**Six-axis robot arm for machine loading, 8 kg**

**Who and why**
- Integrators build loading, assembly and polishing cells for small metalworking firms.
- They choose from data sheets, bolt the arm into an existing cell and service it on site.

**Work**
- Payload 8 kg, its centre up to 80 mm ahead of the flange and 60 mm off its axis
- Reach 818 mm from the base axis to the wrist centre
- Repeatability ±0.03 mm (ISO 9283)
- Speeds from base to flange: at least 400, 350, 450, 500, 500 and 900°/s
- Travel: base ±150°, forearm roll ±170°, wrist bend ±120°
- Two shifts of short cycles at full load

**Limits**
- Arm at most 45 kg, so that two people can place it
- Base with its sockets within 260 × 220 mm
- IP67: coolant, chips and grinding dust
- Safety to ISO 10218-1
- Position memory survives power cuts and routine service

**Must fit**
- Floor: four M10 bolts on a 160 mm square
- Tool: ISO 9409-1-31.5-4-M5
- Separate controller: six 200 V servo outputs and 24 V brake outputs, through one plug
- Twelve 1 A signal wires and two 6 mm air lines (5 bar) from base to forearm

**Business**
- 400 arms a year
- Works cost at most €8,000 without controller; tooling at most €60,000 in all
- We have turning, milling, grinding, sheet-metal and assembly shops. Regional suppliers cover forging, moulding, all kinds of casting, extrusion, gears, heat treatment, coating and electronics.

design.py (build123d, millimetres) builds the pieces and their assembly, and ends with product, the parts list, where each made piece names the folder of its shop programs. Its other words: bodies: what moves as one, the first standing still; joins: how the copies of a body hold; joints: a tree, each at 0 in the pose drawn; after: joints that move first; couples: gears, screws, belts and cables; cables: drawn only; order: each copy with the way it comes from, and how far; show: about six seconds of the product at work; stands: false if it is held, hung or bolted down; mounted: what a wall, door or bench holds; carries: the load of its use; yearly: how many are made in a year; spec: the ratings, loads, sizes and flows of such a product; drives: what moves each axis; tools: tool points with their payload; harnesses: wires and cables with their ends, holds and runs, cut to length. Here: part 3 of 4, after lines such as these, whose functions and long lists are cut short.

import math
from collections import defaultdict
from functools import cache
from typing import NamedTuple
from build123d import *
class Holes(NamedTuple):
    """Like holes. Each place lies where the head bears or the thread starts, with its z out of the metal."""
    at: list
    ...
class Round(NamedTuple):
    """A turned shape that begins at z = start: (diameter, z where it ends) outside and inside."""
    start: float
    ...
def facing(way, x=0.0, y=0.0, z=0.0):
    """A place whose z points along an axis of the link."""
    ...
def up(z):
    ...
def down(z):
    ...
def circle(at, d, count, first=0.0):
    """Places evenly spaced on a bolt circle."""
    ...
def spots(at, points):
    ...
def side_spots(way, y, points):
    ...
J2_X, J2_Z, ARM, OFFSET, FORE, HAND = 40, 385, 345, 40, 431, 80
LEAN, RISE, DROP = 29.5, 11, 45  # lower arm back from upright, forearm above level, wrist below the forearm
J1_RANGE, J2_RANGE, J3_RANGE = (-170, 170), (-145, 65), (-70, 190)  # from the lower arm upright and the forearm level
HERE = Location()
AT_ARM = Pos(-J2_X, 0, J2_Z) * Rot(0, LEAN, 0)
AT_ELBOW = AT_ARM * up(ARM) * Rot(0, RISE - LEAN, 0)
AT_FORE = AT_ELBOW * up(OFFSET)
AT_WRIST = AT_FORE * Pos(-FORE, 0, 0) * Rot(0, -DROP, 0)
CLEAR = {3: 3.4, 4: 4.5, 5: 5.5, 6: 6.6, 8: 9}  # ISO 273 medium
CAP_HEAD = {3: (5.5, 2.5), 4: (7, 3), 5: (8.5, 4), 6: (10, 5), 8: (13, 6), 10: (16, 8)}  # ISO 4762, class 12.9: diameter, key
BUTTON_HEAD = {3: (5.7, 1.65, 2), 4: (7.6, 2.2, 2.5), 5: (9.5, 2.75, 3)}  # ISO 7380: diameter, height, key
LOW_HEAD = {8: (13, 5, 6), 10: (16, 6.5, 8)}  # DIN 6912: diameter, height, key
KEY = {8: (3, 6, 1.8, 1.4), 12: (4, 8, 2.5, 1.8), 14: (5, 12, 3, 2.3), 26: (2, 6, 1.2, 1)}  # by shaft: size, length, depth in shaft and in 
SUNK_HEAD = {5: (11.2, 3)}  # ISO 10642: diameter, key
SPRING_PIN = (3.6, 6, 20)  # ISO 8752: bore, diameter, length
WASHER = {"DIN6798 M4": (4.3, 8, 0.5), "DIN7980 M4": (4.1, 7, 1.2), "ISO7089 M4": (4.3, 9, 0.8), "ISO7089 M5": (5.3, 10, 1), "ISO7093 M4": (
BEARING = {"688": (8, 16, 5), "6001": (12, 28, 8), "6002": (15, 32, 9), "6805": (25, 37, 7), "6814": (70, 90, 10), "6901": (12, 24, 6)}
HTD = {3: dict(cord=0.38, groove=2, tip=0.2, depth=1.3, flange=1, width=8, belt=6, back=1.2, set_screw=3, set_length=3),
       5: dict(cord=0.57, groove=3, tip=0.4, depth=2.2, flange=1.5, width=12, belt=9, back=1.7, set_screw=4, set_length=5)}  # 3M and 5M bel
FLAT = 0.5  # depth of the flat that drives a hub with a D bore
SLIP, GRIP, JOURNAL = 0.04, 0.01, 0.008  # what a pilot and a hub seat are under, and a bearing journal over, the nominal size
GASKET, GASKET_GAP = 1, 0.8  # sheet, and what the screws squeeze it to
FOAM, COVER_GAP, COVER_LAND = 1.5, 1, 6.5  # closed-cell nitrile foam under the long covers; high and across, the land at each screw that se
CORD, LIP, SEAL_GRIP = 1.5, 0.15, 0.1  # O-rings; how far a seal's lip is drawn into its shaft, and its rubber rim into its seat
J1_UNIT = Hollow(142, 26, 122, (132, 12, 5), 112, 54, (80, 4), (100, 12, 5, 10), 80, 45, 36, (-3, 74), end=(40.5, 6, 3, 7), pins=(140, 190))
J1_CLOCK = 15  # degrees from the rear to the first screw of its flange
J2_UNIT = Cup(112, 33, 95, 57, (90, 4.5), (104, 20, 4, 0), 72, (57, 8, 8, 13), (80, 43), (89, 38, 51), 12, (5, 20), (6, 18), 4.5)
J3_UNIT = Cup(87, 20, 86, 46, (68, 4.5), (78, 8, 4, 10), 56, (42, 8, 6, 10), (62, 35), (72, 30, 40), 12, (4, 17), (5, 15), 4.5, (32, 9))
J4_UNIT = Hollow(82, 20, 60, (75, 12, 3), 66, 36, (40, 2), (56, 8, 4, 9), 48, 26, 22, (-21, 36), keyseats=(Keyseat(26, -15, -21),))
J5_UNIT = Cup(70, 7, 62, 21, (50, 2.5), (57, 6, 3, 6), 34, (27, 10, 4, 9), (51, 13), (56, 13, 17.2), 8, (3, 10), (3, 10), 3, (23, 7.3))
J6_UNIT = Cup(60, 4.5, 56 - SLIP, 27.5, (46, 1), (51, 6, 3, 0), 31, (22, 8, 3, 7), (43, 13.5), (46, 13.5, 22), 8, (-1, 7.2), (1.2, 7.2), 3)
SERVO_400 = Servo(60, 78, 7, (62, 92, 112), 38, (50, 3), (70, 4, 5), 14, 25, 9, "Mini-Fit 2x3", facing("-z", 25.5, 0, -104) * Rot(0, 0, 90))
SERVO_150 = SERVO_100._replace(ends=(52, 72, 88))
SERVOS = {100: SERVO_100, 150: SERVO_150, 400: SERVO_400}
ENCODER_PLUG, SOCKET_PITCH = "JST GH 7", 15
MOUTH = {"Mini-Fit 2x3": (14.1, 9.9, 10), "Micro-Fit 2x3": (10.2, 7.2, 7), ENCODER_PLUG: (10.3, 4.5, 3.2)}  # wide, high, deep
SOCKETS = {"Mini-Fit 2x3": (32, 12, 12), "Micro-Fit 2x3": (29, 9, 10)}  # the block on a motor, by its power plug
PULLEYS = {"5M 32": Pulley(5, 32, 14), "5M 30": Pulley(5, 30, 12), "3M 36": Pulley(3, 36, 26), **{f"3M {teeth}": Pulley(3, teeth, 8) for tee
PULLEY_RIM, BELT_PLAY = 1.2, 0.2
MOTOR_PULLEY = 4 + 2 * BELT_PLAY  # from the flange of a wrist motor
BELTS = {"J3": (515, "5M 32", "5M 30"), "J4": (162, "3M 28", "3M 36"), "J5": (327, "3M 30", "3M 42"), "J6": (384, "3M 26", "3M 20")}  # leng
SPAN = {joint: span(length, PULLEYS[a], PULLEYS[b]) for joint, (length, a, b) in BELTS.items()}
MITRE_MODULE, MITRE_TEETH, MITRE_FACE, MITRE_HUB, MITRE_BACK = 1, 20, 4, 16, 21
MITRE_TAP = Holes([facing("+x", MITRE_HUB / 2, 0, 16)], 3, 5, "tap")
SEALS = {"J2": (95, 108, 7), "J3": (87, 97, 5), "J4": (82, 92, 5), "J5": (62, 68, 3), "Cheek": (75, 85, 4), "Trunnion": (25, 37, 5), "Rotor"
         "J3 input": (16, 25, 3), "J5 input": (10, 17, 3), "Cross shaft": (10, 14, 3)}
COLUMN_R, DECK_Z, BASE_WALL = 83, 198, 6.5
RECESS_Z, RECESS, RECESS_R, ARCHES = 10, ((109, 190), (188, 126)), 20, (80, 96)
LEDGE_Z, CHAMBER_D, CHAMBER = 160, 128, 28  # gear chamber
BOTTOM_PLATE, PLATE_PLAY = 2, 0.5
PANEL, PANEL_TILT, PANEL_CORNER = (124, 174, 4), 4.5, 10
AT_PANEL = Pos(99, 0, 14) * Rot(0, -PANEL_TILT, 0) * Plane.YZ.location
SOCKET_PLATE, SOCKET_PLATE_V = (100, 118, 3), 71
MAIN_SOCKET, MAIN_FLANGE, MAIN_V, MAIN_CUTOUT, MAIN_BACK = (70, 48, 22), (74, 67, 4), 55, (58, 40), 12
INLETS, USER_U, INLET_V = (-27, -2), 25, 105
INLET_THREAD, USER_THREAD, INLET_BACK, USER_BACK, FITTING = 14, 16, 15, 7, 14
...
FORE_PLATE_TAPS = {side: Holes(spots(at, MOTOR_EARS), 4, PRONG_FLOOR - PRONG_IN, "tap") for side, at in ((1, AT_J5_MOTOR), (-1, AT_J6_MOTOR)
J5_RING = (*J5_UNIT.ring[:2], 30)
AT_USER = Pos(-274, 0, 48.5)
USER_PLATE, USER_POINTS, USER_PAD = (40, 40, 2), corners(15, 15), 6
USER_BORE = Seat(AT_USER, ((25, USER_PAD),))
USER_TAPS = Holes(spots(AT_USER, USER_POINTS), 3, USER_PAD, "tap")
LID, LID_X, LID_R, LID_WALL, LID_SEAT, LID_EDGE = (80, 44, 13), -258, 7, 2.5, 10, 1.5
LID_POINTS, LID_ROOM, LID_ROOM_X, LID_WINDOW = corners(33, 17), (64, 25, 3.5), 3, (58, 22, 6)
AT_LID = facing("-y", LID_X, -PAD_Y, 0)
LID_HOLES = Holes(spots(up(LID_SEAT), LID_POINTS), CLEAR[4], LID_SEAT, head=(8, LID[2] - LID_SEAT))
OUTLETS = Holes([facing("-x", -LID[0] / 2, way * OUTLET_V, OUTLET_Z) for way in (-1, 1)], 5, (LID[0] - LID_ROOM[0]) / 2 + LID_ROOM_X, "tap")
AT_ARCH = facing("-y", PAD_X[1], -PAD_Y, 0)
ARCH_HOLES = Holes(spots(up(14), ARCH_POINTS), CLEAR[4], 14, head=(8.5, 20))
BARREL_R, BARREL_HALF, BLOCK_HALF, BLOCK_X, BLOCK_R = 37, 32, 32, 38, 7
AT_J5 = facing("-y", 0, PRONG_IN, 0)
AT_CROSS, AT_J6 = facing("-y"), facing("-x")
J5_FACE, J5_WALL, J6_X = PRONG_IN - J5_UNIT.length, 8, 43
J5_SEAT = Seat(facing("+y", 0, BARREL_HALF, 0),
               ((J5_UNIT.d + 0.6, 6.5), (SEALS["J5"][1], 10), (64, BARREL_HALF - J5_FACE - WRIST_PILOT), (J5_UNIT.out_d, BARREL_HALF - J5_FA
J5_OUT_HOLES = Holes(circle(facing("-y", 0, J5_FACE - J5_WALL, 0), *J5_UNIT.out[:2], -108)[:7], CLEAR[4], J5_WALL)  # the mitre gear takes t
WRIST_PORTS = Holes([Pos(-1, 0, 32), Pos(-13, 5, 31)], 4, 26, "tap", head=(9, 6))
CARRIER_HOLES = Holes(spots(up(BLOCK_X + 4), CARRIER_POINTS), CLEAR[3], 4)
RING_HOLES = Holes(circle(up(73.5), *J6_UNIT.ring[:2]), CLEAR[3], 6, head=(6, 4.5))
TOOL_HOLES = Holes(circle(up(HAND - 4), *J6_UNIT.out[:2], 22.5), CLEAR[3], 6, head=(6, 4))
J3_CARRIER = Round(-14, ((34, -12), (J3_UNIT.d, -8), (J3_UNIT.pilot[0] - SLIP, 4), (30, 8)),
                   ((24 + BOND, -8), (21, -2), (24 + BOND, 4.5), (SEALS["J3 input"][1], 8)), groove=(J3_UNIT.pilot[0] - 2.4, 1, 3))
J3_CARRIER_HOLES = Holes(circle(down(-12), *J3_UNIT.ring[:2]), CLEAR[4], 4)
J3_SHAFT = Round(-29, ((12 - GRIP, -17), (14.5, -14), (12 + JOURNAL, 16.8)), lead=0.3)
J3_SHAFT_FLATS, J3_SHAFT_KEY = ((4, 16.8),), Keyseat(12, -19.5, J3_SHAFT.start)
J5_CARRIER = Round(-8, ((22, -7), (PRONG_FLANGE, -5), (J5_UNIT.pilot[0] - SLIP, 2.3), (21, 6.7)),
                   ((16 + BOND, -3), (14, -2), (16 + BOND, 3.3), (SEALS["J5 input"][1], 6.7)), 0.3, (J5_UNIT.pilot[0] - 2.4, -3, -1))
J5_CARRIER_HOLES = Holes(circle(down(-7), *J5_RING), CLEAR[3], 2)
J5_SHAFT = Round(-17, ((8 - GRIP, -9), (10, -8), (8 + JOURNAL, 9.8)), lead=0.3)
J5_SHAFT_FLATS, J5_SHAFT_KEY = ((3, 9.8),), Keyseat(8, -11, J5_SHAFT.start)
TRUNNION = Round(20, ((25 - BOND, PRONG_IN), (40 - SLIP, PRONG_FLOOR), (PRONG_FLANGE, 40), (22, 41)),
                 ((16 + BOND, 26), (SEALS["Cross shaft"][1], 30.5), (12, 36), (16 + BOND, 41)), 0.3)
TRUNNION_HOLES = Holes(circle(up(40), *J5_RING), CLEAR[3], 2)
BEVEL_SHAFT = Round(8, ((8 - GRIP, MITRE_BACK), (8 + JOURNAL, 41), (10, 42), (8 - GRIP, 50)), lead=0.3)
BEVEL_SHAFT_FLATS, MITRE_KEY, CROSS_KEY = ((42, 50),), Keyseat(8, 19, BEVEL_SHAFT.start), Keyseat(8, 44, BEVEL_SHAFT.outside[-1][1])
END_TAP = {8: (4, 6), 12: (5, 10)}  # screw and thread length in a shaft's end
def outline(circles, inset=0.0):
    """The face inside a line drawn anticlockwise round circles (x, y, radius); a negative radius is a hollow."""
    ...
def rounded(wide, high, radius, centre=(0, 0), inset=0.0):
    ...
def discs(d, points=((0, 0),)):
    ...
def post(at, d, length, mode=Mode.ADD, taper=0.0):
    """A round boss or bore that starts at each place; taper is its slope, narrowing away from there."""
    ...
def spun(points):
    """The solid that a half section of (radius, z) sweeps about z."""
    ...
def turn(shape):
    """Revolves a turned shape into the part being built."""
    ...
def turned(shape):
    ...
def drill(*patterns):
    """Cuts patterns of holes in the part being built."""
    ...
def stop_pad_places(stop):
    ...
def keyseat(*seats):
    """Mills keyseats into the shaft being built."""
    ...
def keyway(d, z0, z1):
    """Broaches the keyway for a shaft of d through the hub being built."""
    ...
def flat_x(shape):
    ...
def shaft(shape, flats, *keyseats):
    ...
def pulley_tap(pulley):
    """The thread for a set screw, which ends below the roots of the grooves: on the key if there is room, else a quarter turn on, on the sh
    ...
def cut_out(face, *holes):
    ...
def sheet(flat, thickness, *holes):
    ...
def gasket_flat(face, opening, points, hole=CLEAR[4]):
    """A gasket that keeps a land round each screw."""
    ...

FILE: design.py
def make_turret_gasket():
    return sheet(gasket_flat(rounded(*DOOR), rounded(*DOOR, inset=DOOR_WAY), DOOR_POINTS), GASKET)


def make_user_gasket():
    return sheet(cut_out(rounded(*USER_PLATE[:2], 5), discs(CLEAR[3], USER_POINTS), discs(USER_BORE.steps[0][0])), GASKET)


def make_lid_gasket():
    return sheet(cut_out(rounded(*LID[:2], LID_R), discs(CLEAR[4], LID_POINTS), rounded(*LID_ROOM, (LID_ROOM_X, 0))), GASKET)


def make_battery_board():
    return sheet(cut_out(rounded(*BOARD[:2], BOARD_R), discs(BOARD_HOLE, BOARD_POINTS), discs(HOLDER_HOLE, HOLDER_POINTS)), BOARD[2])


@cache
def make_reducer_housing(unit):
    """Circular spline and outer race of a cup unit."""
    end = unit.length - unit.proud
    with BuildPart() as part:
        turn(Round(0, ((unit.d - SLIP, unit.flange), (unit.nose_d, end)),
                   (unit.pilot, (unit.cup[0] + 0.4, unit.cam[1]), (unit.cup[0] + 2, unit.race[1] - 0.05), (unit.race[0] + 0.1, unit.race[2] + 0.05), (unit.out_d + 0.1, end)), 0.3))
        pcd, count, screw, tapped = unit.ring
        drill(Holes(circle(down(0), pcd, count), screw, tapped, "tap", True) if tapped else Holes(circle(down(0), pcd, count), CLEAR[screw], end))
    return part.part


@cache
def make_reducer_output(unit):
    """Flexspline, inner race and output flange of a cup unit."""
    with BuildPart() as part:
        turn(Round(unit.pilot[1] + 0.1, ((unit.cup[0], unit.race[1]), (unit.race[0], unit.race[2]), (unit.out_d - SLIP, unit.length)),
                   ((unit.cup[0] - 1.6, unit.cup[1] - 1), (10, unit.length)), 0.3))
        if unit.race[1] < unit.cup[1]:  # the cup flexes freely inside the race
            add(up(unit.race[1]) * make_ring(unit.cup[0], unit.cup[0] + 2, unit.cup[1] - unit.race[1]), mode=Mode.SUBTRACT)
        pcd, count, screw, tapped = unit.out
        drill(Holes(circle(up(unit.length), pcd, count), screw, tapped, "tap"))
    return part.part


@cache
def make_wave_generator(unit):
    hub_d, end = round(unit.shaft_d * 1.3), max(unit.hub[1], unit.cam[1])
    with BuildPart() as part:
        post(up(unit.cam[0]), unit.cup[0] - 1.8, unit.cam[1] - unit.cam[0])
        if unit.dish:
            post(HERE, *unit.dish, Mode.SUBTRACT)
        turn(Round(unit.hub[0], ((hub_d, unit.hub[1]),), lead=0.2))
        with BuildSketch(Plane.XY.offset(unit.hub[0])):
            Circle(unit.shaft_d / 2 + 2 * GRIP)
            with Locations((unit.shaft_d / 2 - FLAT + 2 * GRIP, 0)):
                Rectangle(hub_d, hub_d, align=(Align.MIN, Align.CENTER), mode=Mode.SUBTRACT)
        extrude(amount=end - unit.hub[0], mode=Mode.SUBTRACT)
    return part.part


@cache
def make_hollow_flexspline(unit):
    """Hat flexspline, outer race and cover of a hollow unit."""
    race = unit.flange / 2 + 3
    with BuildPart() as part:
        turn(Round(-3, ((unit.pilot_d - SLIP, 0), (unit.d, unit.flange)),
                   ((unit.shaft_d + 0.1, 5), (unit.out_d + 0.1, race - 3.05), (unit.out_d + 3.1, race + 3.05), (unit.out_d + 0.1, unit.flange))))
        turn(Round(4, ((unit.cup_d, unit.length - 12),), ((unit.cup_d - 1.6, unit.length - 12),), 0))
        drill(Holes(circle(up(unit.flange), *unit.ring[:2]), CLEAR[unit.ring[2]], unit.flange),
              Holes([circle(up(unit.flange), unit.ring[0], 1, angle)[0] for angle in unit.pins], SPRING_PIN[1], SPRING_PIN[2] - DOG_THICK + 1, blind=True))
    return part.part


@cache
def make_hollow_spline(unit):
    """Circular spline, inner race and cover of a hollow unit."""
    race, end = unit.flange / 2 + 3, unit.length + unit.out_pilot[1]
    with BuildPart() as part:
        turn(Round(5.5, ((unit.out_d, race - 3), (unit.out_d + 3, race + 3), (unit.out_d, unit.length), (unit.out_pilot[0] - SLIP, end)),
                   ((unit.cup_d + 0.4, unit.length - 11), (unit.shaft_d + 0.1, end))))
        drill(Holes(circle(up(unit.length), *unit.out[:2]), *unit.out[2:], "tap"))
    return part.part


@cache
def make_hollow_generator(unit):
    with BuildPart() as part:
        turn(Round(unit.shaft[0], ((unit.shaft_d - GRIP, unit.length - 22), (unit.cup_d - 1.8, unit.length - 13), (unit.shaft_d - GRIP, unit.shaft[1])), ((unit.bore, unit.shaft[1]),)))
        keyseat(*unit.keyseats)
        if unit.end:
            drill(Holes(circle(up(unit.shaft[1]), *unit.end[:2]), *unit.end[2:], "tap"))
    return part.part


def servo_section(servo):
    """The motor's square section, with its corners fluted for the mounting screws."""
    with BuildSketch() as sketch:
        Rectangle(servo.frame, servo.frame)
        with PolarLocations(servo.ring[0] / 2 + 5, 4, 45):
            SlotCenterToCenter(10, CAP_HEAD[servo.ring[2]][0] + 2, mode=Mode.SUBTRACT)
    return sketch.sketch

@cache
def make_servo_stator(servo):
    with BuildPart() as part:
        with BuildSketch():
            Rectangle(servo.frame, servo.frame)
            Circle(servo.corner_d / 2, mode=Mode.INTERSECT)
        extrude(amount=-servo.flange)
        extrude(up(-servo.flange) * servo_section(servo), amount=servo.flange - servo.ends[0])
        post(HERE, servo.pilot[0] - SLIP, servo.pilot[1])
        post(down(servo.pilot[1]), servo.shaft_d + 0.1, servo.ends[1], Mode.SUBTRACT)
        post(down(-2 * servo.flange), servo.frame / 2 + 1, servo.ends[0] - 3 * servo.flange, Mode.SUBTRACT)
        drill(Holes(circle(HERE, *servo.ring[:2], 45), CLEAR[servo.ring[2]], servo.flange))
    return part.part


@cache
def make_servo_rotor(servo):
    """Shaft, magnet core, brake disc and code disc."""
    with BuildPart() as part:
        turn(Round(-servo.ends[2] + 6, ((servo.encoder_d - 10, -servo.ends[2] + 7), (servo.shaft_d - GRIP, -servo.ends[0] - 6), (servo.frame * 0.7, -servo.ends[0] - 3),
                                        (servo.shaft_d - GRIP, -servo.ends[0] + servo.flange + 0.1), (servo.frame / 2, -2 * servo.flange - 0.1), (servo.shaft_d - GRIP, servo.shaft)), lead=0.3))
        keyseat(servo.keyseat)
    return part.part


@cache
def make_servo_brake(servo):
    with BuildPart() as part:
        extrude(up(-servo.ends[0]) * servo_section(servo), amount=servo.ends[0] - servo.ends[1])
        post(down(0), servo.shaft_d + 0.1, servo.ends[1], Mode.SUBTRACT)
        post(down(-servo.ends[0] - 2.8), servo.frame * 0.7 + 2, 3.4, Mode.SUBTRACT)
    return part.part


@cache
def make_servo_encoder(servo):
    with BuildPart() as part:
        extrude(up(-servo.ends[1]) * rounded(servo.encoder_d, servo.encoder_d, servo.encoder_d / 2 - 1), amount=servo.ends[1] - servo.ends[2])
        fillet(part.edges().group_by(Axis.Z)[0], 2)
        post(down(-servo.ends[1]), servo.encoder_d - 6, servo.ends[2] - servo.ends[1] - 3, Mode.SUBTRACT)
    return part.part


@cache
def make_servo_sockets(plug):
    with BuildPart() as part:
        Box(*SOCKETS[plug], align=(Align.CENTER, Align.CENTER, Align.MAX))
        for way, mouth in ((-1, plug), (1, ENCODER_PLUG)):
            with Locations((way * SOCKET_PITCH / 2, 0, 0)):
                Box(*MOUTH[mouth], align=(Align.CENTER, Align.CENTER, Align.MAX), mode=Mode.SUBTRACT)
    return part.part


def make_j2_brake():
    with BuildPart() as part:
        turn(J2_BRAKE)
        drill(Holes(circle(down(J2_BRAKE.start), *BRAKE_RING), CLEAR[3], J2_SHIELD.start - J2_BRAKE.start), ENCODER_TAPS)
    return part.part


def make_j2_brake_hub():
    length = J2_BRAKE_HUB.inside[0][1] - J2_BRAKE_HUB.start
    with BuildPart() as part:
        turn(J2_BRAKE_HUB)
        extrude(up(J2_BRAKE_HUB.start) * rounded(BRAKE_SQUARE, BRAKE_SQUARE, 1, inset=SLIP), amount=length, mode=Mode.INTERSECT)
        with Locations((flat_x(J2_SHAFT) + GRIP, 0, J2_BRAKE_HUB.start)):
            Box(2 * FLAT, 6, length, align=(Align.MIN, Align.CENTER, Align.MIN))
    return part.part


def make_j2_brake_disc():
    """It slides on the square of its hub, so that the armature presses it onto the counter plate and both faces grip."""
    with BuildPart() as part:
        turn(J2_BRAKE_DISC)
        extrude(up(J2_BRAKE.start) * rounded(BRAKE_SQUARE, BRAKE_SQUARE, 1), amount=J2_SHIELD.start - J2_BRAKE.start, mode=Mode.SUBTRACT)
    return part.part


def make_j2_socket():
    """The keyed socket of the stator's and the brake's leads; its grommet is sealed into the end shield."""
    with BuildPart() as part:
        with Locations(J2_PLUG):
            Box(*J2_SOCKET, align=(Align.CENTER, Align.CENTER, Align.MAX))
            Box(*MOUTH[SERVO_400.plug], align=(Align.CENTER, Align.CENTER, Align.MAX), mode=Mode.SUBTRACT)
        post(SHIELD_LEADS.at[0] * down(0), SHIELD_LEADS.d - 0.1, J2_STATOR.start - J2_SHIELD.start)
    return part.part


def make_j2_encoder():
    with BuildPart() as part:
        turn(J2_ENCODER)
        drill(Holes([at * up(3) for at in ENCODER_TAPS.at], CLEAR[3], 3))
        with Locations(J2_SIGNAL):
            Box(MOUTH[ENCODER_PLUG][0] + 2, MOUTH[ENCODER_PLUG][1] + 2, 5.4, align=(Align.CENTER, Align.CENTER, Align.MAX))
            Box(*MOUTH[ENCODER_PLUG], align=(Align.CENTER, Align.CENTER, Align.MAX), mode=Mode.SUBTRACT)
    return part.part


@cache
def make_mitre_gear():
    """A stock mitre gear with the apex of its pitch cone at the origin."""
    pitch_r = MITRE_MODULE * MITRE_TEETH / 2
    near = 1 - MITRE_FACE / (pitch_r * math.sqrt(2))
    back_cone = Plane((pitch_r, 0, pitch_r), x_dir=(1, 0, -1), z_dir=(1, 0, 1))
    flank = [(-1.5, 0.9), (-0.6, 0.88), (0, 0.75), (0.5, 0.56), (1, 0.32)]  # height over the pitch cone and half thickness, in modules
    tooth = [back_cone.from_local_coords((h * MITRE_MODULE, way * w * MITRE_MODULE)) for way, side in ((-1, flank), (1, flank[::-1])) for h, w in side]
    root = back_cone.from_local_coords((-1.25 * MITRE_MODULE, 0))
    with BuildPart() as part:
        add(spun([(4, root.Z * near), (root.X * near, root.Z * near), (root.X, root.Z), (MITRE_HUB / 2, root.Z + root.X - MITRE_HUB / 2),
                  (MITRE_HUB / 2, MITRE_BACK - 1.5), (5, MITRE_BACK - 1.5), (5, MITRE_BACK), (4, MITRE_BACK)]))
        with PolarLocations(0, MITRE_TEETH):
            add(Solid.make_loft([Wire.make_polygon([point * share for point in tooth]) for share in (near, 0.99)], ruled=True))
        drill(MITRE_TAP)
        keyway(MITRE_KEY.d, 0, MITRE_BACK)
    return part.part


@cache
def make_belt(joint):
    """From the driven pulley at the origin to the motor's on +x."""
    motor, driven = (PULLEYS[size] for size in BELTS[joint][1:])
    line, form = [(0, 0, driven.d / 2), (SPAN[joint], 0, motor.d / 2)], HTD[motor.pitch]
    return sheet(cut_out(outline(line, -form["back"]), outline(line)), form["belt"])


# ================================================================ standard parts
def key_socket(z, size, depth):
    with BuildSketch(Plane.XY.offset(z)) as hexagon:
        RegularPolygon(size / 2, 6, major_radius=False)
    extrude(hexagon.sketch, amount=-depth, mode=Mode.SUBTRACT)


@cache
def make_cap_screw(d, length, low=False):
    head, high, key = LOW_HEAD[d] if low else (CAP_HEAD[d][0], d, CAP_HEAD[d][1])
    with BuildPart() as part:
        post(down(0), d, length)
        post(HERE, head, high)
        chamfer(part.edges().group_by(Axis.Z)[0] + part.edges().group_by(Axis.Z)[-1], d / 10)
        key_socket(high, key, 0.55 * high)
    return part.part


@cache
def make_sems_screw(d, length):
    """A cap screw with a captive washer; the origin is under the washer."""
    _, wide, thick = WASHER[f"ISO7089 M{d}"]
    with BuildPart() as part:
        add(up(thick) * make_cap_screw(d, length))
        post(HERE, wide, thick)
    return part.part


@cache
def make_block(long, wide, high):
    with BuildPart() as part:
        Box(long, wide, high, align=(Align.CENTER, Align.CENTER, Align.MIN))
    return part.part


def make_key(d):
    size, length = KEY[d][:2]
    return make_block(length, size - GRIP, size)


@cache
def make_button_screw(d, length):
    head, high, key = BUTTON_HEAD[d]
    with BuildPart() as part:
        with BuildSketch(Plane.XZ):
            with BuildLine():
                Polyline((0.4 * d, high), (0, high), (0, -length), (0.4 * d, -length), (d / 2, d / 10 - length), (d / 2, 0), (head / 2, 0), (head / 2, 0.15 * high))
                RadiusArc((0.4 * d, high), (head / 2, 0.15 * high), 0.9 * d)
            make_face()
        revolve(axis=Axis.Z)
        key_socket(high, key, 0.6 * high)
    return part.part


@cache
def make_sunk_screw(d, length):
    head, key = SUNK_HEAD[d]
    with BuildPart() as part:
        add(spun([(0, 0), (head / 2, 0), (d / 2, (d - head) / 2), (d / 2, d / 10 - length), (0.4 * d, -length), (0, -length)]))
        key_socket(0, key, 0.44 * d)
    return part.part


@cache
def make_set_screw(d, length):
    with BuildPart() as part:
        turn(Round(-length, ((d, 0),), lead=d / 10))
        key_socket(0, d / 2, 0.4 * length)
    return part.part


@cache
def make_ring(bore, outside, wide, lead=0.0):
    return turned(Round(0, ((outside, wide),), ((bore, wide),), lead))


@cache
def make_dowel(d, length):
    return turned(Round(0, ((d, length),)))


def make_bearing_ring(size, outer):
    bore, outside, wide = BEARING[size]
    race = bore + 0.32 * (outside - bore)
    return make_ring(race + 0.4, outside, wide, 0.3) if outer else make_ring(bore, race, wide, 0.3)


@cache
def make_lip_seal(place):
    shaft_r, seat_r, wide = SEALS[place][0] / 2, SEALS[place][1] / 2, SEALS[place][2]
    third = (seat_r - shaft_r) / 3
    return spun([(seat_r + SEAL_GRIP, 0), (seat_r + SEAL_GRIP, wide), (shaft_r + third / 2, wide), (shaft_r - LIP, wide / 4), (shaft_r + third / 2, 0.2), (shaft_r + third, 0.2),
                 (shaft_r + third, wide * 0.7), (seat_r - third, wide * 0.7), (seat_r - third, 0)])


@cache
def make_o_ring(bore):
    with BuildPart() as part:
        Torus((bore + CORD) / 2, CORD / 2)
    return part.part


def hexagon(size, z, high):
    with BuildSketch(Plane.XY.offset(z)) as sketch:
        RegularPolygon(size / 2, 6, major_radius=False)
    extrude(sketch.sketch, amount=high)


def make_main_socket():
    with BuildPart() as part:
        extrude(rounded(*MAIN_FLANGE[:2], 3), amount=MAIN_FLANGE[2])
        extrude(rounded(*MAIN_SOCKET[:2], 4), amount=MAIN_SOCKET[2])
        post(facing("+y", -11, -MAIN_SOCKET[1] / 2 - 4, MAIN_SOCKET[2] / 2 + 2), 7, MAIN_SOCKET[1] + 8)
        extrude(rounded(*MAIN_CUTOUT, 2, inset=1), amount=MAIN_SOCKET[2], mode=Mode.SUBTRACT)
        extrude(up(MAIN_SOCKET[2]) * rounded(*MAIN_SOCKET[:2], 4, inset=2.5), amount=-8, mode=Mode.SUBTRACT)
        drill(Holes(spots(up(MAIN_FLANGE[2]), MAIN_POINTS), CLEAR[3], MAIN_FLANGE[2]))
    return part.part


def make_main_insert():
    face = MAIN_SOCKET[2] - 4
    with BuildPart() as part:
        extrude(up(-MAIN_BACK) * rounded(*MAIN_CUTOUT, 2, inset=1), amount=MAIN_BACK + face)
        with BuildSketch(Plane.XY.offset(face)):
            with GridLocations(13.5, 1, 4, 1):
                with GridLocations(3.8, 5.5, 3, 6):
                    Rectangle(1.8, 1.8)
        extrude(amount=-6, mode=Mode.SUBTRACT)
    return part.part


@cache
def make_user_socket():
    with BuildPart() as part:
        turn(Round(-USER_BACK, ((USER_THREAD, 0), (21, 2), (15, 8), (18, 17))))
        with BuildSketch(Plane.XY.offset(8)):
            with PolarLocations(9.3, 12):
                Circle(1)
        extrude(amount=9, mode=Mode.SUBTRACT)
    return part.part


@cache
def make_nut(d):
    flats, high = d + 3, 3
    with BuildPart() as part:
        hexagon(flats, 0, high)
        post(HERE, d, high, Mode.SUBTRACT)
    return part.part


@cache
def make_air_inlet():
    with BuildPart() as part:
        hexagon(17, 0, PIPE[2] + 2)
        post(down(0), INLET_THREAD, 8)
        post(down(0), 11, INLET_BACK)
        post(up(-INLET_BACK), 6, INLET_BACK + 1, Mode.SUBTRACT)
        post(up(1), PIPE[0], PIPE[2] + 1, Mode.SUBTRACT)
    return part.part


@cache
def make_hose_fitting():
    with BuildPart() as part:
        turn(Round(-3.5, ((5, 0), (6, 2), (9.6, FITTING)), ((2.5, 4), (6, FITTING))))
    return part.part


# ================================================================ where each copy sits, and in which order it goes in
PLACES, BODIES, JOINS, JOINTS, COUPLES = defaultdict(list), defaultdict(list), [], [], []


def point(at, x=0.0, y=0.0, z=0.0):
    return [round(v, 4) for v in (at * Pos(x, y, z)).position]


def direction(at, x=0.0, y=0.0, z=1.0):
    return [round(v, 7) for v in ((at * Pos(x, y, z)).position - at.position).normalized()]


def copy(piece, body, at):
    PLACES[piece].append(at)
    BODIES[body].append(f"{piece}-{len(PLACES[piece])}")
    return BODIES[body][-1]


def hinge(name, on, moves, at, travel=None):
    JOINTS.append({"name": name, "type": "hinge", "on": on, "moves": moves, "at": point(at), "axis": direction(at), **({"range": travel} if travel else {})})


class Bench:
    """A sub-assembly. Pieces come in along the z of their place: from above it if travel is positive, else from below."""

    def __init__(self, name):
        self.name, self.steps = name, []

    def put(self, copies, at, travel):
        way = {"from": direction(at, z=travel), "travel": abs(travel)} if self.steps else {}
        self.steps.append({"put": copies, **way})
        return copies

    def fit(self, piece, body, at, travel=40, **joins):
        name, = self.put([copy(piece, body, at)], at, travel)
        JOINS.extend([name, other, how] for how, other in joins.items())
        return name

    def several(self, piece, body, places, travel=20):
        return self.put([copy(piece, body, at) for at in places], places[0], travel)

    def screws(self, piece, body, frame, places, lift=0.0, clear=2):
        length = float(piece.rpartition("x")[2])
        return self.several(piece, body, [frame * at * up(lift) for at in places], length + clear)

    def take(self, bench, at, travel):
        self.steps.append({"group": bench.name, "steps": bench.steps})
        self.put(["@" + bench.name], at, travel)

    def bearing(self, size, at, travel, inner, outer, journal="press"):
        """inner, outer: the body of each ring and the copy that seats it. Rings are pressed onto ground steel, and sit on aluminium in medium-strength retaining compound."""
        rings = self.put([copy(f"Bearing {size} {ring}", body, at) for ring, (body, _) in (("inner", inner), ("outer", outer))], at, travel)
        JOINS.extend([ring, seat, how] for ring, (_, seat), how in zip(rings, (inner, outer), (journal, "glue")))

    def keyed(self, piece, body, place, travel, shaft, at, seat, tap=None, length=0):
        """A hub on a parallel key. Retaining compound takes up the play, and a set screw bears on the key or, beside it, on the shaft. at: the shaft's place."""
        size, long, deep, _ = KEY[seat.d]
        floor = seat.d / 2 - deep
        self.fit(f"Key {size}x{size}x{long}", body, at * facing("+x", floor, 0, seat.root + math.copysign(long / 2, seat.end - seat.root)), 60, glue=shaft)
        name = self.fit(piece, body, place, travel, glue=shaft)
        if tap:
            x, y, _ = point(tap.at[0])
            tip = (seat.d - GRIP) / 2 if y else floor + size
            self.screws(f"Set screw M{tap.d}x{length}", body, place, tap.at, tip + length - math.hypot(x, y), tap.depth)
        return name

    def pulley(self, size, body, shaft, at, seat, z, way, travel):
        """A pulley that fills z onward; its flange is on the near side if way is 1."""
        pulley = PULLEYS[size]
        form = HTD[pulley.pitch]
        place = at * (up(z) if way > 0 else down(z + form["width"]))
        return self.keyed(f"Pulley {size}T", body, place, travel * way, shaft, at, seat, pulley_tap(pulley), form["set_length"])

    def servo(self, joint, body, at, watts, screw=None, locked=False):
        """A motor, screwed to the plate that lies on this bench; gives its rotor."""
        servo = SERVOS[watts]
        fixed = [copy(f"Servo {watts} W {part}", body, at) for part in ("stator", "brake", "encoder")]
        moving = copy(f"Servo {watts} W rotor", f"{joint} rotor", at)
        MOTORS[joint] = (fixed[0], moving, copy(f"Servo {watts} W sockets", body, at * servo.sockets), at * servo.sockets, servo.plug)
        self.put([*fixed, moving, MOTORS[joint][2]], at, -50)
        seats = [spot * down(0) for spot in circle(up(-servo.flange), *servo.ring[:2], 45)]
        if locked:
            self.several("Spring washer M4", body, [at * seat for seat in seats], 12)
        if screw:
            self.screws(screw, body, at, seats, WASHER["DIN7980 M4"][2] if locked else 0)
        hinge(f"{joint} rotor", body, f"{joint} rotor", at * up(-servo.flange))
        return moving

    def wave_generator(self, joint, body, at, unit):
        """Slides a wave generator onto its shaft's flat and clamps it there."""
        size = END_TAP[unit.shaft_d][0]
        self.fit(f"{joint} wave generator", body, at)
        self.fit(f"Large washer M{size}", body, at * up(unit.hub[1]))
        self.screws({4: "Button screw M4x6", 5: "Button screw M5x10"}[size], body, at, [up(unit.hub[1] + WASHER[f"ISO7093 M{size}"][2])])

    def belt(self, joint, body, at):
        """An endless belt, hooked over the pulleys in the open tray while the motor is loose, and tensioned by its slots"""
        self.steps.append({"put": [copy(f"{joint} belt", body, at)], "in_place": "wound"})

    def earth(self, name, screw, body, at):
        """An earth screw on a serrated washer; its wire leaves toward -x of the place."""
        self.fit("Earth lock washer", body, at)
        EARTHS[name] = (*self.screws(screw, body, HERE, [at], WASHER["DIN6798 M4"][2]), at)

    def buffers(self, joint, body, casting, axis, stop):
        """The two steel-faced pads of a joint, bonded to the lugs of its drum."""
        for at in stop_pad_places(stop):
            pad, face = self.put([copy(f"{joint} stop pad", body, axis * at), copy(f"{joint} stop face", body, axis * at * up(stop.pad[2]))], facing("+y"), 40)
            JOINS.extend([pad, other, "glue"] for other in (casting, face))

    def cover(self, gasket, piece, body, gasket_at, at, way, travel=40, squeeze=GASKET - GASKET_GAP):
        self.put([copy(gasket, body, gasket_at * up(-squeeze / 2))], way, travel)
        self.put([copy(piece, body, at)], way, travel)


def belted(joint, driven, *pulleys):
    COUPLES.append({"follows": f"{joint} rotor", "drive": driven, "between": list(pulleys), "belt": f"{joint} belt-1"})


def reduction(joint, follower, ratio, generator, spline):
    COUPLES.append({"follows": follower, "drive": joint, "ratio": ratio, "between": [generator, spline], "unit": True})


MOTORS, EARTHS = {}, {}
line = Bench("robot")
line.fit("Base", "base", HERE)

# ---- J1: the reducer goes under the turret, and both onto the deck
j1 = down(TURRET_Z)
bench = Bench("turret")
bench.fit("Turret", "turret", HERE)
bench.put([copy("J1 flexspline", "turret", j1 * Rot(0, 0, J1_CLOCK)), copy("J1 circular spline", "base", j1), copy("J1 wave generator", "J1 input", j1)], j1, 70)
bench.fit("J1 gear", "J1 input", up(GEAR_Z), -30)
bench.screws("Cap screw M3x16", "J1 input", up(GEAR_Z), GEAR_HOLES.at)
bench.screws("Cap screw M5x35", "turret", HERE, TURRET_TAPS.at[:5] + TURRET_TAPS.at[7:], J1_UNIT.flange)
dog = Bench("stop dog")
dog.fit("J1 stop dog", "turret", HERE)
for way, side in (("+y", 1), ("-y", -1)):
    dog.fit("J1 stop pad", "turret", facing(way, -J1_PAD_AT[0], side * DOG_TOOTH / 2, J1_PAD_AT[1]), 30, glue="J1 stop dog-1")
bench.take(dog, HERE, -60)
JOINS += [[pin, "J1 stop dog-1", "press"] for pin in bench.several("Spring pin 6x20", "turret", [at * up(-SPRING_PIN[2]) for at in DOG_PINS.at], 25)]
bench.screws("Cap screw M5x40", "turret", HERE, DOG_HOLES.at)
bench.buffers("J2", "turret", "Turret-1", Pos(-J2_X, 0, J2_Z), J2_STOP)
line.fit("J1 stop block", "base", HERE)
line.screws("Sunk screw M5x20", "base", HERE, BLOCK_HOLES.at)
line.take(bench, HERE, 60)
line.screws("Cap screw M5x18", "base", HERE, [at * down(-DECK_HOLES.depth) for at in DECK_HOLES.at])
hinge("J1", "base", "turret", up(TURRET_Z - J1_UNIT.flange / 2), list(J1_RANGE))
hinge("J1 input", "base", "J1 input", up(DECK_Z))
reduction("J1", "J1 input", -50, "J1 wave generator-1", "J1 flexspline-1")

ledge = up(LEDGE_Z)
bracket = ledge * Pos(BRACKET_X, 0, J1_PLATE.start)
pinion = Pos(J1_MOTOR_X, 0, GEAR_Z) * Rot(0, 0, 90)
bench = Bench("J1 motor")
bench.fit("J1 motor plate", "base", ledge)
bench.fit("O-ring 125", "base", ledge * up(2), 10)
bench.fit("J1 guide tube", "base", ledge, 20, press="J1 motor plate-1", snap="J1 motor plate-1")
geared = Bench("J1 motor and pinion")
rotor = geared.servo("J1", "base", ledge * AT_J1_MOTOR, 400)
geared.keyed("J1 pinion", "J1 rotor", pinion, 40, rotor, ledge * AT_J1_MOTOR, SERVO_400.keyseat, PINION_TAP, 5)
bench.take(geared, ledge, -40)
bench.screws("Cap screw M5x14", "base", ledge, J1_MOTOR_TAPS.at, SERVO_400.flange)
bench.fit("Harness bracket", "base", bracket, -120)
bench.screws("Cap screw M4x8", "base", ledge, BRACKET_TAPS.at, BRACKET_SHEET)
bench.several("Board spacer", "base", [bracket * at for at in BOARD_TAPS.at])
bench.fit("Battery board", "base", bracket * AT_BOARD * up(STANDOFF), 70)
bench.screws("Button screw M3x10", "base", bracket, BOARD_TAPS.at, STANDOFF + BOARD[2])
line.take(bench, HERE, -280)
line.screws("Cap screw M5x16", "base", ledge, J1_PLATE_HOLES.at)
line.screws("Cap screw M6x8", "base", HERE, GREASE_PORTS.at)
line.earth("base", "Button screw M4x8", "base", EARTH_TAP.at[0] * Rot(0, 0, -90))
COUPLES.append({"follows": "J1 rotor", "drive": "J1 input", "ratio": -GEAR_TEETH / PINION_TEETH, "between": ["J1 pinion-1", "J1 gear-1"]})

# ---- J2: the built-in motor and its reducer slide into the drum as one
bench = Bench("J2 rotor")
bench.fit("J2 rotor shaft", "J2 rotor", AT_J2)
bench.fit("J2 magnet ring", "J2 rotor", AT_J2, -80, glue="J2 rotor shaft-1")
bench.bearing("6002", AT_J2 * up(J2_FRONT), 40, ("J2 rotor", "J2 rotor shaft-1"), ("turret", "J2 motor housing-1"))
bench.bearing("6001", AT_J2 * up(J2_SHAFT.outside[1][1] - BEARING["6001"][2]), -50, ("J2 rotor", "J2 rotor shaft-1"), ("turret", "J2 end shield-1"))
drive = Bench("J2 drive")
drive.fit("J2 motor housing", "turret", AT_J2)
drive.fit("J2 stator", "turret", AT_J2, -50, glue="J2 motor housing-1")
drive.screws("Set screw M4x5", "turret", AT_J2, CORE_TAP.at, 5 - (J2_HOUSING.outside[0][0] - CORE_D + SLIP) / 2, 6)
drive.take(bench, AT_J2, -80)
drive.fit("J2 end shield", "turret", AT_J2, -50)
drive.screws("Cap screw M4x16", "turret", AT_J2, SHIELD_HOLES.at[:-1])
drive.earth("J2 motor", "Cap screw M4x16", "turret", AT_J2 * SHIELD_HOLES.at[-1] * Rot(0, 0, -90))
drive.fit("J2 socket", "turret", AT_J2, -30, glue="J2 end shield-1")
drive.fit("J2 brake hub", "J2 rotor", AT_J2, -40, glue="J2 rotor shaft-1")
drive.put([copy("J2 brake", "turret", AT_J2), copy("J2 brake disc", "J2 rotor", AT_J2)], AT_J2, -40)
drive.screws("Cap screw M3x22", "turret", AT_J2, SHIELD_TAPS.at, J2_SHIELD.start - J2_BRAKE.start)
drive.put([copy("J2 encoder", "turret", AT_J2), copy("J2 code disc", "J2 rotor", AT_J2)], AT_J2, -30)
drive.screws("Cap screw M3x8", "turret", AT_J2, ENCODER_TAPS.at, 3)
JOINS.append(["J2 code disc-1", "J2 rotor shaft-1", "glue"])
drive.fit("Rotor seal", "turret", AT_J2 * down(J2_HOUSING.inside[-1][1]), -30, press="J2 motor housing-1")
drive.wave_generator("J2", "J2 rotor", AT_J2, J2_UNIT)
drive.fit("O-ring 87", "turret", AT_J2 * up(2), 30)
drive.put([copy("J2 reducer housing", "turret", AT_J2), copy("J2 reducer output", "lower arm", AT_ARM * facing("+y", y=J2_Y))], AT_J2, 40)
line.take(drive, AT_J2, 130)
line.screws("Cap screw M4x50", "turret", AT_J2, J2_HOUSING_HOLES.at, J2_UNIT.flange)
for name, at in zip(("turret", "strap"), TURRET_EARTHS.at):
    line.earth(name, "Button screw M4x8", "turret", at)
hinge("J2", "turret", "lower arm", AT_J2 * up(J2_UNIT.race[1]), [limit - LEAN for limit in J2_RANGE])  # the controller keeps the forearm off the base
hinge("J2 rotor", "turret", "J2 rotor", AT_J2)
reduction("J2", "J2 rotor", -80, "J2 wave generator-1", "J2 reducer output-1")

bench = Bench("lower arm")
bench.fit("Lower arm", "lower arm", AT_ARM)
bench.fit("J2 seal", "lower arm", AT_ARM * HUB_SEAT.at * up(-HUB_SEAT.steps[1][1]), 90, press="Lower arm-1")
JOINS += [[dowel, "Lower arm-1", "press"] for dowel in bench.several("Dowel 5x12", "lower arm", [AT_ARM * at * up(-6.5) for at in WEB_PINS.at])]
# J1 to J3 have padded hard stops, and the wrist axes the controller's limits. The low head at J3 passes the elbow's hood.
bench.screws("Cap screw M10x16", "lower arm", AT_ARM, STOP_TAPS.at[:1])
bench.screws("Low screw M10x16", "lower arm", AT_ARM, STOP_TAPS.at[1:])
line.take(bench, AT_J2, 100)
line.screws("Cap screw M8x20", "lower arm", AT_ARM, HUB_HOLES.at)

# ---- elbow: the J3 reducer and the whole J4 drive go in on the bench
j3, j4, j4_motor = AT_ARM * AT_J3, AT_ELBOW * AT_J4, AT_ELBOW * AT_J4_MOTOR
elbow = Bench("elbow")
elbow.fit("Elbow housing", "elbow", AT_ELBOW)
elbow.buffers("J3", "elbow", "Elbow housing-1", AT_ELBOW, J3_STOP)
elbow.fit("J3 seal", "elbow", AT_ELBOW * J3_SEAT.at * up(-SEALS["J3"][2]), 20, press="Elbow housing-1")
elbow.put([copy("J3 reducer housing", "lower arm", j3), copy("J3 reducer output", "elbow", AT_ELBOW * facing("-y", 0, CHEEK_IN, 0))], j3, -50)

elbow.screws("Cap screw M6x16", "elbow", AT_ELBOW, [at * down(-J3_WALL) for at in J3_OUT_HOLES.at])
bench = Bench("J4 reducer")
bench.put([copy("J4 flexspline", "elbow", j4), copy("J4 circular spline", "forearm", j4), copy("J4 wave generator", "J4 input", j4)], j4, 0)
driven = bench.pulley("3M 36", "J4 input", "J4 wave generator-1", j4, *J4_UNIT.keyseats, J4_X - J4_BELT_X, -1, -20)
elbow.take(bench, j4, 50)
elbow.screws("Cap screw M3x25", "elbow", AT_ELBOW, J4_TAPS.at, J4_UNIT.flange)
# With the elbow nose down, the belt is laid on the flange of the reducer's pulley, in plain view; the motor's pulley enters it with its open end.
j4_belt = J4_X - J4_BELT_X + HTD[3]["width"] - HTD[3]["flange"] - BELT_PLAY - HTD[3]["belt"]
elbow.fit("J4 belt", "elbow", j4 * up(j4_belt), -30)
bench = Bench("J4 motor")
bench.fit("Motor plate", "elbow", j4_motor)
rotor = bench.servo("J4", "elbow", j4_motor, 150, "Cap screw M4x10")
driver = bench.pulley("3M 28", "J4 rotor", rotor, j4_motor, SERVO_150.keyseat, J4_PLATE_X + MOTOR_PLATE - J4_X + j4_belt - BELT_PLAY - HTD[3]["flange"], 1, 20)
elbow.take(bench, j4_motor, -140)
belted("J4", "J4 input", driver, driven)
elbow.screws("Sems screw M4x10", "elbow", AT_ELBOW, J4_PLATE_TAPS.at, MOTOR_PLATE)
bench = Bench("roll hub")
bench.fit("Roll hub", "forearm", j4)
bench.fit("J4 seal", "forearm", j4 * down(ROLL_HUB.inside[0][1]), 20, press="Roll hub-1")
bench.fit("J4 guide tube", "forearm", j4, 80, press="Roll hub-1", snap="Roll hub-1")
elbow.take(bench, j4, 80)
elbow.screws("Cap screw M4x16", "forearm", j4, ROLL_HUB_HOLES.at)
line.take(elbow, j3, 100)
hinge("J3", "lower arm", "elbow", j3 * down(J3_UNIT.race[1]), [limit + LEAN - RISE for limit in J3_RANGE])
hinge("J4", "elbow", "forearm", j4 * up(J4_UNIT.flange / 2), [-190, 190])
hinge("J4 input", "elbow", "J4 input", j4)
reduction("J4", "J4 input", 51, "J4 wave generator-1", "J4 circular spline-1")

# ---- J3: input shaft, motor and belt in the right cheek
bench = Bench("J3 input")
bench.fit("J3 carrier", "lower arm", j3)
for z, travel in ((J3_CARRIER.start, -20), (J3_CARRIER.inside[1][1], 20)):
    bench.bearing("6901", j3 * up(z), travel, ("J3 input", "J3 input shaft-1"), ("lower arm", "J3 carrier-1"))
    if travel < 0:
        bench.fit("J3 bearing spacer", "J3 input", j3, 20)
bench.fit("J3 input shaft", "J3 input", j3, -40)
bench.fit("J3 input seal", "lower arm", j3 * down(J3_CARRIER.inside[2][1] + SEALS["J3 input"][2]), -20, press="J3 carrier-1")
bench.fit("O-ring 65", "lower arm", j3 * up(2), 20)
bench.wave_generator("J3", "J3 input", j3, J3_UNIT)
driven = bench.pulley("5M 30", "J3 input", "J3 input shaft-1", j3, J3_SHAFT_KEY, J3_SHAFT.start, -1, -20)
line.take(bench, j3, -60)
line.screws("Cap screw M4x20", "lower arm", j3, J3_CARRIER_HOLES.at)
j3_motor = AT_ARM * AT_J3_MOTOR
bench = Bench("J3 motor")
bench.fit("J3 motor plate", "lower arm", j3_motor)
rotor = bench.servo("J3", "lower arm", j3_motor, 400, "Cap screw M5x12")
driver = bench.pulley("5M 32", "J3 rotor", rotor, j3_motor, SERVO_400.keyseat, CHEEK_IN - J3_SHAFT.outside[0][1] - CHEEK_FLOOR + 2 * BELT_PLAY, -1, 30)
line.take(bench, j3_motor, 140)
toward_motor = Rot(0, 0, math.degrees(math.atan2(J3_MOTOR_Z - ARM, J3_MOTOR_X)))
line.belt("J3", "lower arm", j3 * toward_motor * down(J3_SHAFT.outside[0][1] - HTD[5]["flange"] - BELT_PLAY))
belted("J3", "J3 input", driver, driven)
line.several("Washer M5", "lower arm", [AT_ARM * at * up(J3_PLATE[2]) for at in J3_PLATE_TAPS.at])
line.screws("Button screw M5x12", "lower arm", AT_ARM, J3_PLATE_TAPS.at, J3_PLATE[2] + WASHER["ISO7089 M5"][2])
hinge("J3 input", "lower arm", "J3 input", j3 * down(0))
reduction("J3", "J3 input", -80, "J3 wave generator-1", "J3 reducer output-1")

# ---- the support cheek closes the arm
spigots = (("turret", "Turret-1"), ("elbow", "Elbow housing-1"))
for seat, (body, casting) in zip(CHEEK_SEATS, spigots):
    line.fit("Seal sleeve", body, AT_ARM * seat.at * up(DRUM_HALF - CHEEK_BOSS[1]), glue=casting)
bench = Bench("support cheek")
bench.fit("Support cheek", "lower arm", AT_ARM)
JOINS += [[seal, "Support cheek-1", "press"] for seal in bench.several("Cheek seal", "lower arm", [AT_ARM * seat.at * down(-10.5) for seat in CHEEK_SEATS], -30)]
bench.several("Tie bridge", "lower arm", [AT_ARM * at for at in side_spots("-y", -BRIDGE_Y, [(BRIDGE_X, BRIDGE_Z)])])
bench.screws("Cap screw M4x8", "lower arm", AT_ARM, BRIDGE_TAPS.at, BRIDGE[2])
line.take(bench, j3, 100)
line.screws("Cap screw M6x25", "lower arm", AT_ARM, WEB_TAPS.at, WEB_FLANGE)
for seat, spigot in zip(CHEEK_SEATS, spigots):
    line.bearing("6814", AT_ARM * seat.at * up(-BEARING["6814"][2]), 30, spigot, ("lower arm", "Support cheek-1"), "glue")

# ---- neck and forearm
line.fit(f"O-ring {NECK_O_RING}", "forearm", j4 * up(HUB_END - NECK_GROOVE[1] / 2))
bench = Bench("neck")
bench.fit("Neck", "forearm", j4)
for pin in NECK_PINS:
    bench.fit("Dowel 5x12", "forearm", j4 * pin.at[0] * up(-6.5), press="Neck-1")
line.take(bench, j4, 40)
line.fit(f"O-ring {NECK_O_RING}", "forearm", j4 * up(NECK_END - NECK_GROOVE[1] / 2))
line.put([copy("Forearm", "forearm", AT_FORE)], j4, 30)
for at in FORE_HOLES.at:  # each comes in through the side window, and is driven from between the prongs
    inward = [(-120, 0, 0), (0, 0, -at.position.Z), (0, 2 * at.position.Y, 0)]
    line.steps.append({"put": [copy("Cap screw M5x90", "forearm", AT_FORE * at * down(-FORE_FLANGE))], "path": [point(Rot(0, RISE, 0), *move) for move in inward]})
line.screws("Set screw M8x6", "forearm", AT_FORE, ACCESS_TAPS.at, clear=20)

# ---- wrist: J5 reducer, J6 shaft and reducer, flange
j5, j6, cross = AT_WRIST * AT_J5, AT_WRIST * AT_J6, AT_WRIST * AT_CROSS * Rot(0, 0, 180 / MITRE_TEETH)
prong, trunnion = (AT_FORE * Pos(-FORE, 0, 0) * at for at in (AT_J5, AT_CROSS))
j6_unit = j6 * up(J6_X)


def bevel_shaft(bench, piece, body, holder, at):
    """Two bearings with a sleeve between them, in the carrier or the trunnion. The shaft is pressed in while the far inner ring stands on a tube, so no force crosses the balls."""
    for z, travel in ((MITRE_BACK, -20), (TRUNNION.inside[2][1], 30)):
        bench.bearing("688", at * up(z), travel, (body, f"{piece}-1"), holder)
        if travel < 0:
            bench.fit("Mitre shaft sleeve", body, at, 30, glue=f"{piece}-1")
    name = bench.fit(piece, body, at, 50)
    bench.keyed("Mitre gear", body, at, -20, name, at, MITRE_KEY, MITRE_TAP, 3)


wrist = Bench("wrist")
wrist.fit("Wrist housing", "wrist", AT_WRIST)
wrist.fit("J5 seal", "wrist", AT_WRIST * J5_SEAT.at * up(-J5_SEAT.steps[1][1]), 20, press="Wrist housing-1")
wrist.put([copy("J5 reducer housing", "forearm", prong * Rot(0, 0, J5_RING[2])), copy("J5 reducer output", "wrist", j5)], j5, -30)
wrist.screws("Cap screw M4x16", "wrist", AT_WRIST, J5_OUT_HOLES.at)
# The trunnion slides into this bearing by hand, on a film of medium-strength retaining compound in the ring's bore, so no force crosses the balls.
wrist.bearing("6805", cross * up(TRUNNION.start), 20, ("forearm", "Trunnion-1"), ("wrist", "Wrist housing-1"), "glue")
wrist.fit("Trunnion seal", "wrist", cross * up(BARREL_HALF - SEALS["Trunnion"][2]), 20, press="Wrist housing-1")
bench = Bench("J6 input")
bench.fit("J6 carrier", "wrist", j6)
bevel_shaft(bench, "Bevel shaft", "J6 input", ("wrist", "J6 carrier-1"), j6)
bench.wave_generator("J6", "J6 input", j6_unit, J6_UNIT)
wrist.take(bench, j6, 40)
wrist.screws("Cap screw M3x10", "wrist", j6, CARRIER_HOLES.at)
wrist.put([copy("J6 reducer housing", "wrist", j6_unit), copy("J6 reducer output", "flange", j6_unit * Rot(0, 0, 22.5))], j6, 20)
wrist.fit("Flange ring", "wrist", j6)
wrist.screws("Cap screw M3x35", "wrist", j6, RING_HOLES.at)
wrist.fit("Tool flange", "flange", j6, 20)
wrist.screws("Cap screw M3x12", "flange", j6, TOOL_HOLES.at)
wrist.screws("Button screw M4x6", "wrist", AT_WRIST, WRIST_PORTS.at)
line.take(wrist, j4, 90)
bench = Bench("trunnion")
bench.fit("Trunnion", "forearm", trunnion)
bench.fit("Cross shaft seal", "forearm", trunnion * up(TRUNNION.inside[1][1] - SEALS["Cross shaft"][2]), -20, press="Trunnion-1")
bevel_shaft(bench, "Cross shaft", "J6 cross shaft", ("forearm", "Trunnion-1"), cross)
wrist_pulleys = {"J6": bench.pulley(BELTS["J6"][2], "J6 cross shaft", "Cross shaft-1", cross, CROSS_KEY, BEVEL_SHAFT.outside[-2][1], 1, 20)}
line.take(bench, cross, 50)
line.screws("Button screw M3x6", "forearm", trunnion, TRUNNION_HOLES.at)
bench = Bench("J5 input")
bench.fit("J5 carrier", "forearm", prong)
for z, travel in ((J5_CARRIER.start, -20), (J5_CARRIER.inside[1][1], 20)):
    bench.bearing("688", prong * up(z), travel, ("J5 input", "J5 input shaft-1"), ("forearm", "J5 carrier-1"))
    if travel < 0:
        bench.fit("J5 bearing spacer", "J5 input", prong * up(J5_CARRIER.inside[0][1]), 20)
bench.fit("J5 input shaft", "J5 input", prong, -30)
bench.fit("J5 input seal", "forearm", prong * down(J5_CARRIER.inside[2][1] + SEALS["J5 input"][2]), -20, press="J5 carrier-1")
bench.fit("O-ring 47", "forearm", prong * up(sum(J5_CARRIER.groove[1:]) / 2), 20)
bench.wave_generator("J5", "J5 input", prong, J5_UNIT)
wrist_pulleys["J5"] = bench.pulley(BELTS["J5"][2], "J5 input", "J5 input shaft-1", prong, J5_SHAFT_KEY, J5_SHAFT.start, -1, -20)
line.take(bench, prong, -40)
line.screws("Button screw M3x12", "forearm", prong, J5_CARRIER_HOLES.at)
hinge("J5", "forearm", "wrist", AT_WRIST * facing("+y"), [-135 + DROP, 135 + DROP])
hinge("J5 input", "forearm", "J5 input", prong * down(0))
reduction("J5", "J5 input", -50, "J5 wave generator-1", "J5 reducer output-1")
hinge("J6", "wrist", "flange", j6_unit * up(J6_UNIT.race[1]), [-360, 360])
hinge("J6 input", "wrist", "J6 input", j6 * up(BLOCK_X))
# The cross shaft runs in the forearm's trunnion, on the axis of J5; its angle is counted from the wrist, as the mitre gears see it
hinge("J6 cross shaft", "wrist", "J6 cross shaft", cross * up(PRONG_FLOOR))
reduction("J6", "J6 input", -50, "J6 wave generator-1", "J6 reducer output-1")
COUPLES.append({"follows": "J6 cross shaft", "drive": "J6 input", "ratio": -1, "between": ["Mitre gear-2", "Mitre gear-1"]})

# ---- the two wrist motors, one through each side of the forearm
for joint, watts, side, motor, shaft_body in (("J5", 100, 1, AT_J5_MOTOR, "J5 input"), ("J6", 150, -1, AT_J6_MOTOR, "J6 cross shaft")):
    bench = Bench(f"{joint} motor")
    bench.fit("Motor plate", "forearm", AT_FORE * motor)
    rotor = bench.servo(joint, "forearm", AT_FORE * motor, watts, "Cap screw M4x10", locked=True)
    driver = bench.pulley(BELTS[joint][1], f"{joint} rotor", rotor, AT_FORE * motor, SERVOS[watts].keyseat, MOTOR_PULLEY, -1, 20)
    line.take(bench, AT_FORE * motor, 110)
    line.belt(joint, "forearm", AT_FORE * motor * Pos(-SPAN[joint], 0, MOTOR_PULLEY + HTD[3]["flange"] - BELT_PLAY))
    belted(joint, shaft_body, driver, wrist_pulleys[joint])
    line.screws("Sems screw M4x10", "forearm", AT_FORE, FORE_PLATE_TAPS[side].at, MOTOR_PLATE)

# ---- sockets, then the covers
user_plate = AT_FORE * AT_USER * up(GASKET_GAP)
user_socket = user_plate * up(USER_PLATE[2])
line.fit("User gasket", "forearm", user_plate * up(-(GASKET_GAP + GASKET) / 2))
bench = Bench("forearm socket")
bench.fit("User plate", "forearm", user_plate)
bench.fit("User socket", "forearm", user_socket)
bench.fit("Panel nut M16", "forearm", user_plate * down(0))
line.take(bench, user_socket, 20)
line.screws("Button screw M3x8", "forearm", AT_FORE, USER_TAPS.at, GASKET_GAP + USER_PLATE[2])


def earthed_screws(piece, frame, taps, lift):
    """A panel's screws: a serrated washer under the first bites through the paint and bonds the panel to the base."""
    line.fit("Earth lock washer", "base", frame * taps.at[0] * up(lift), 10)
    line.screws(piece, "base", frame, [taps.at[0] * up(WASHER["DIN6798 M4"][2]), *taps.at[1:]], lift)


panel = AT_PANEL * up(GASKET_GAP)
plate = panel * up(PANEL[2] + GASKET_GAP)
main_socket, base_socket, *inlets = spots(plate * up(SOCKET_PLATE[2]), [(0, MAIN_V), (USER_U, INLET_V), *[(u, INLET_V) for u in INLETS]])
line.cover("Panel gasket", "Rear panel", "base", AT_PANEL, panel, panel)
earthed_screws("Button screw M4x10", HERE, PANEL_TAPS, GASKET_GAP + PANEL[2])
line.fit("Socket gasket", "base", plate * up(-(GASKET_GAP + GASKET) / 2))
bench = Bench("base sockets")
bench.fit("Socket plate", "base", plate)
bench.put([copy("Main socket", "base", main_socket), copy("Main insert", "base", main_socket)], plate, 30)
bench.screws("Button screw M3x8", "base", plate, MAIN_TAPS.at, MAIN_FLANGE[2])
bench.fit("User socket", "base", base_socket)
bench.fit("Panel nut M16", "base", base_socket * down(-SOCKET_PLATE[2]))
bench.several("Air inlet", "base", inlets, 30)
bench.several("Air plug", "base", [at * up(PIPE[2] + 1.5) for at in inlets], 12)
bench.several("Panel nut M14", "base", [at * down(-SOCKET_PLATE[2]) * Rot(0, 0, 30) for at in inlets])
line.take(bench, plate, 40)
earthed_screws("Button screw M4x8", panel, SOCKET_PLATE_TAPS, GASKET_GAP + SOCKET_PLATE[2])
line.cover("Bottom gasket", "Bottom plate", "base", down(RECESS_Z), down(RECESS_Z - GASKET_GAP), down(0))
line.screws("Button screw M4x8", "base", HERE, BOTTOM_TAPS.at, GASKET_GAP + BOTTOM_PLATE)
line.screws("Button screw M4x4", "base", down(RECESS_Z - GASKET_GAP), CLAMP_TAPS.at)

for half in (HERE, Rot(0, 0, 180)):
    line.put([copy("Skirt", "turret", half)], half * facing("+x"), 110)
for at in SKIRT_TAPS.at:
    line.screws("Button screw M4x8", "turret", HERE, [at], SKIRT)
for taps, way, side in zip(SIDE_TAPS, ("+y", "-y"), (1, -1)):
    line.put([copy("Turret plate", "turret", facing("-y", 0, side * (SIDE_PLATE_Y + SIDE_PLATE[2] / 2) + SIDE_PLATE[2] / 2, SIDE_PLATE_Z))], facing(way), 30)
    line.screws("Low screw M8x16", "turret", HERE, taps.at, SIDE_PLATE[2])
door = AT_DOOR * up(GASKET_GAP)
line.cover("Turret gasket", "Turret cover", "turret", AT_DOOR, door, door)
line.screws("Button screw M4x10", "turret", door, DOOR_HOLES.at)

cap = AT_ELBOW * AT_CAP * up(GASKET_GAP)
line.cover("Cap gasket", "Elbow cap", "elbow", AT_ELBOW * AT_CAP, cap, cap)
line.screws("Cap screw M4x16", "elbow", cap, CAP_HOLES.at, clear=60)
line.screws("Button screw M4x4", "elbow", AT_ELBOW, ELBOW_PLUG.at)
line.screws("Button screw M4x6", "forearm", j4, HUB_PORT.at)
line.screws("Button screw M4x4", "forearm", AT_FORE, FORE_PORT.at)
line.screws("Cap screw M4x6", "forearm", AT_FORE, FORE_DENT_TAPS.at)
for side, hand, way in ((1, "Right", facing("+y")), (-1, "Left", facing("-y"))):
    line.cover("Arm gasket", f"{hand} arm cover", "lower arm", AT_ARM * facing("-y", y=side * (CHEEK_OUT + COVER_GAP / 2) + COVER_GAP / 2), AT_ARM, way, squeeze=FOAM - COVER_GAP)
    line.screws("Cap screw M4x16", "lower arm", AT_ARM, ARM_COVER_HOLES[side].at)
    line.cover("Forearm gasket", f"{hand} forearm cover", "forearm", AT_FORE * facing("-y", y=side * (FORE_HALF + COVER_GAP / 2) + COVER_GAP / 2), AT_FORE, way, squeeze=FOAM - COVER_GAP)
    line.screws("Cap screw M4x10", "forearm", AT_FORE, FORE_COVER_HOLES[side].at)
lid = AT_FORE * AT_LID * up(GASKET_GAP)
line.fit("Lid gasket", "forearm", lid * up(-(GASKET_GAP + GASKET) / 2))
outlets = [lid * at * down(-OUTLETS.depth) for at in OUTLETS.at]
bench = Bench("air lid")
bench.fit("Air lid", "forearm", lid)
bench.several("Hose fitting", "forearm", outlets, 6)
bench.screws("Button screw M5x6", "forearm", lid, OUTLETS.at)
line.take(bench, lid, 30)
line.screws("Cap screw M4x16", "forearm", lid, LID_HOLES.at)
line.fit("Cable arch", "forearm", AT_FORE * AT_ARCH)
line.screws("Cap screw M4x18", "forearm", AT_FORE * AT_ARCH, ARCH_HOLES.at)

JOINS += [[f"{first}-1", f"{second}-1", "glue"] for first, second in (
    ("J1 circular spline", "Base"), ("J1 flexspline", "Turret"), ("Servo 400 W stator", "J1 motor plate"), ("J2 motor housing", "Turret"),
    ("J2 reducer output", "Lower arm"), ("Support cheek", "Lower arm"), ("J3 reducer housing", "Lower arm"), ("J3 reducer output", "Elbow housing"),
    ("J4 flexspline", "Elbow housing"), ("J5 reducer housing", "Forearm"), ("Trunnion", "Forearm"), ("J6 carrier", "Wrist housing"),
    ("J5 reducer output", "Wrist housing"), ("J6 reducer housing", "J6 carrier"), ("Tool flange", "J6 reducer output"))]


# ================================================================ harness
# Supply rails, all from the controller's cabinet through the main socket:
#   motors    200 V three-phase from six amplifiers, on contacts 1 to 24; rated / at the joint's peak torque:
#             J1 2.8 / 8 A, J2 4.4 / 11.5 A, J3 2.8 / 4.7 A (13 A plugs); J4 and J6 1.6 / 4.2 A, J5 0.9 / 1.8 A (5 A plugs)
#   brakes    24 V from six switched outputs, 0.4 A each, on 25 to 36; they close when the stop circuit cuts the amplifiers
#   encoders  5 V, 0.15 A each, an RS-485 pair and the screen to its amplifier, on 37 to 66; 3.6 V, 60 uA each, from the battery board
#   tool      twelve wires of 1 A between the two user sockets, and two hoses at 5 bar
# The stop buttons are on the cabinet and the pendant. The two earth terminals of the socket's frame, 73 and 74, go to screws in base and turret.
# A strap joins the turret to the housing of the J2 motor, and every motor has an earth wire of its own.
PHASES = {"J1": ("AWG18", 2.8), "J2": ("AWG16", 4.4), "J3": ("AWG18", 2.8), "J4": ("AWG24", 1.6), "J5": ("AWG24", 0.9), "J6": ("AWG24", 1.6)}
USER_WIRES, ENCODER_CABLE, HOSE, BUNDLE = 12, 3, 6, 19
USER_PAIR, ENCODER_PAIR = f"DF11 2x{USER_WIRES // 2}", "DF11 2x4"


def end(on, by, at, **more):
    return {"on": on, "by": by, "at": point(at), "out": direction(at), "row": direction(at, 1, 0, 0), **more}


def earth_ring(name):
    screw, at = EARTHS[name]
    return {**end(screw, "ring M4", at * Rot(0, -90, 0)), "row": direction(at)}


def inline(by, body, at, mate):
    """A half of a plug pair, which lies where a hand reaches it behind a cover."""
    return {"by": by, "body": body, "mates": mate, "at": point(at), "out": direction(at), "row": direction(at, 1, 0, 0)}
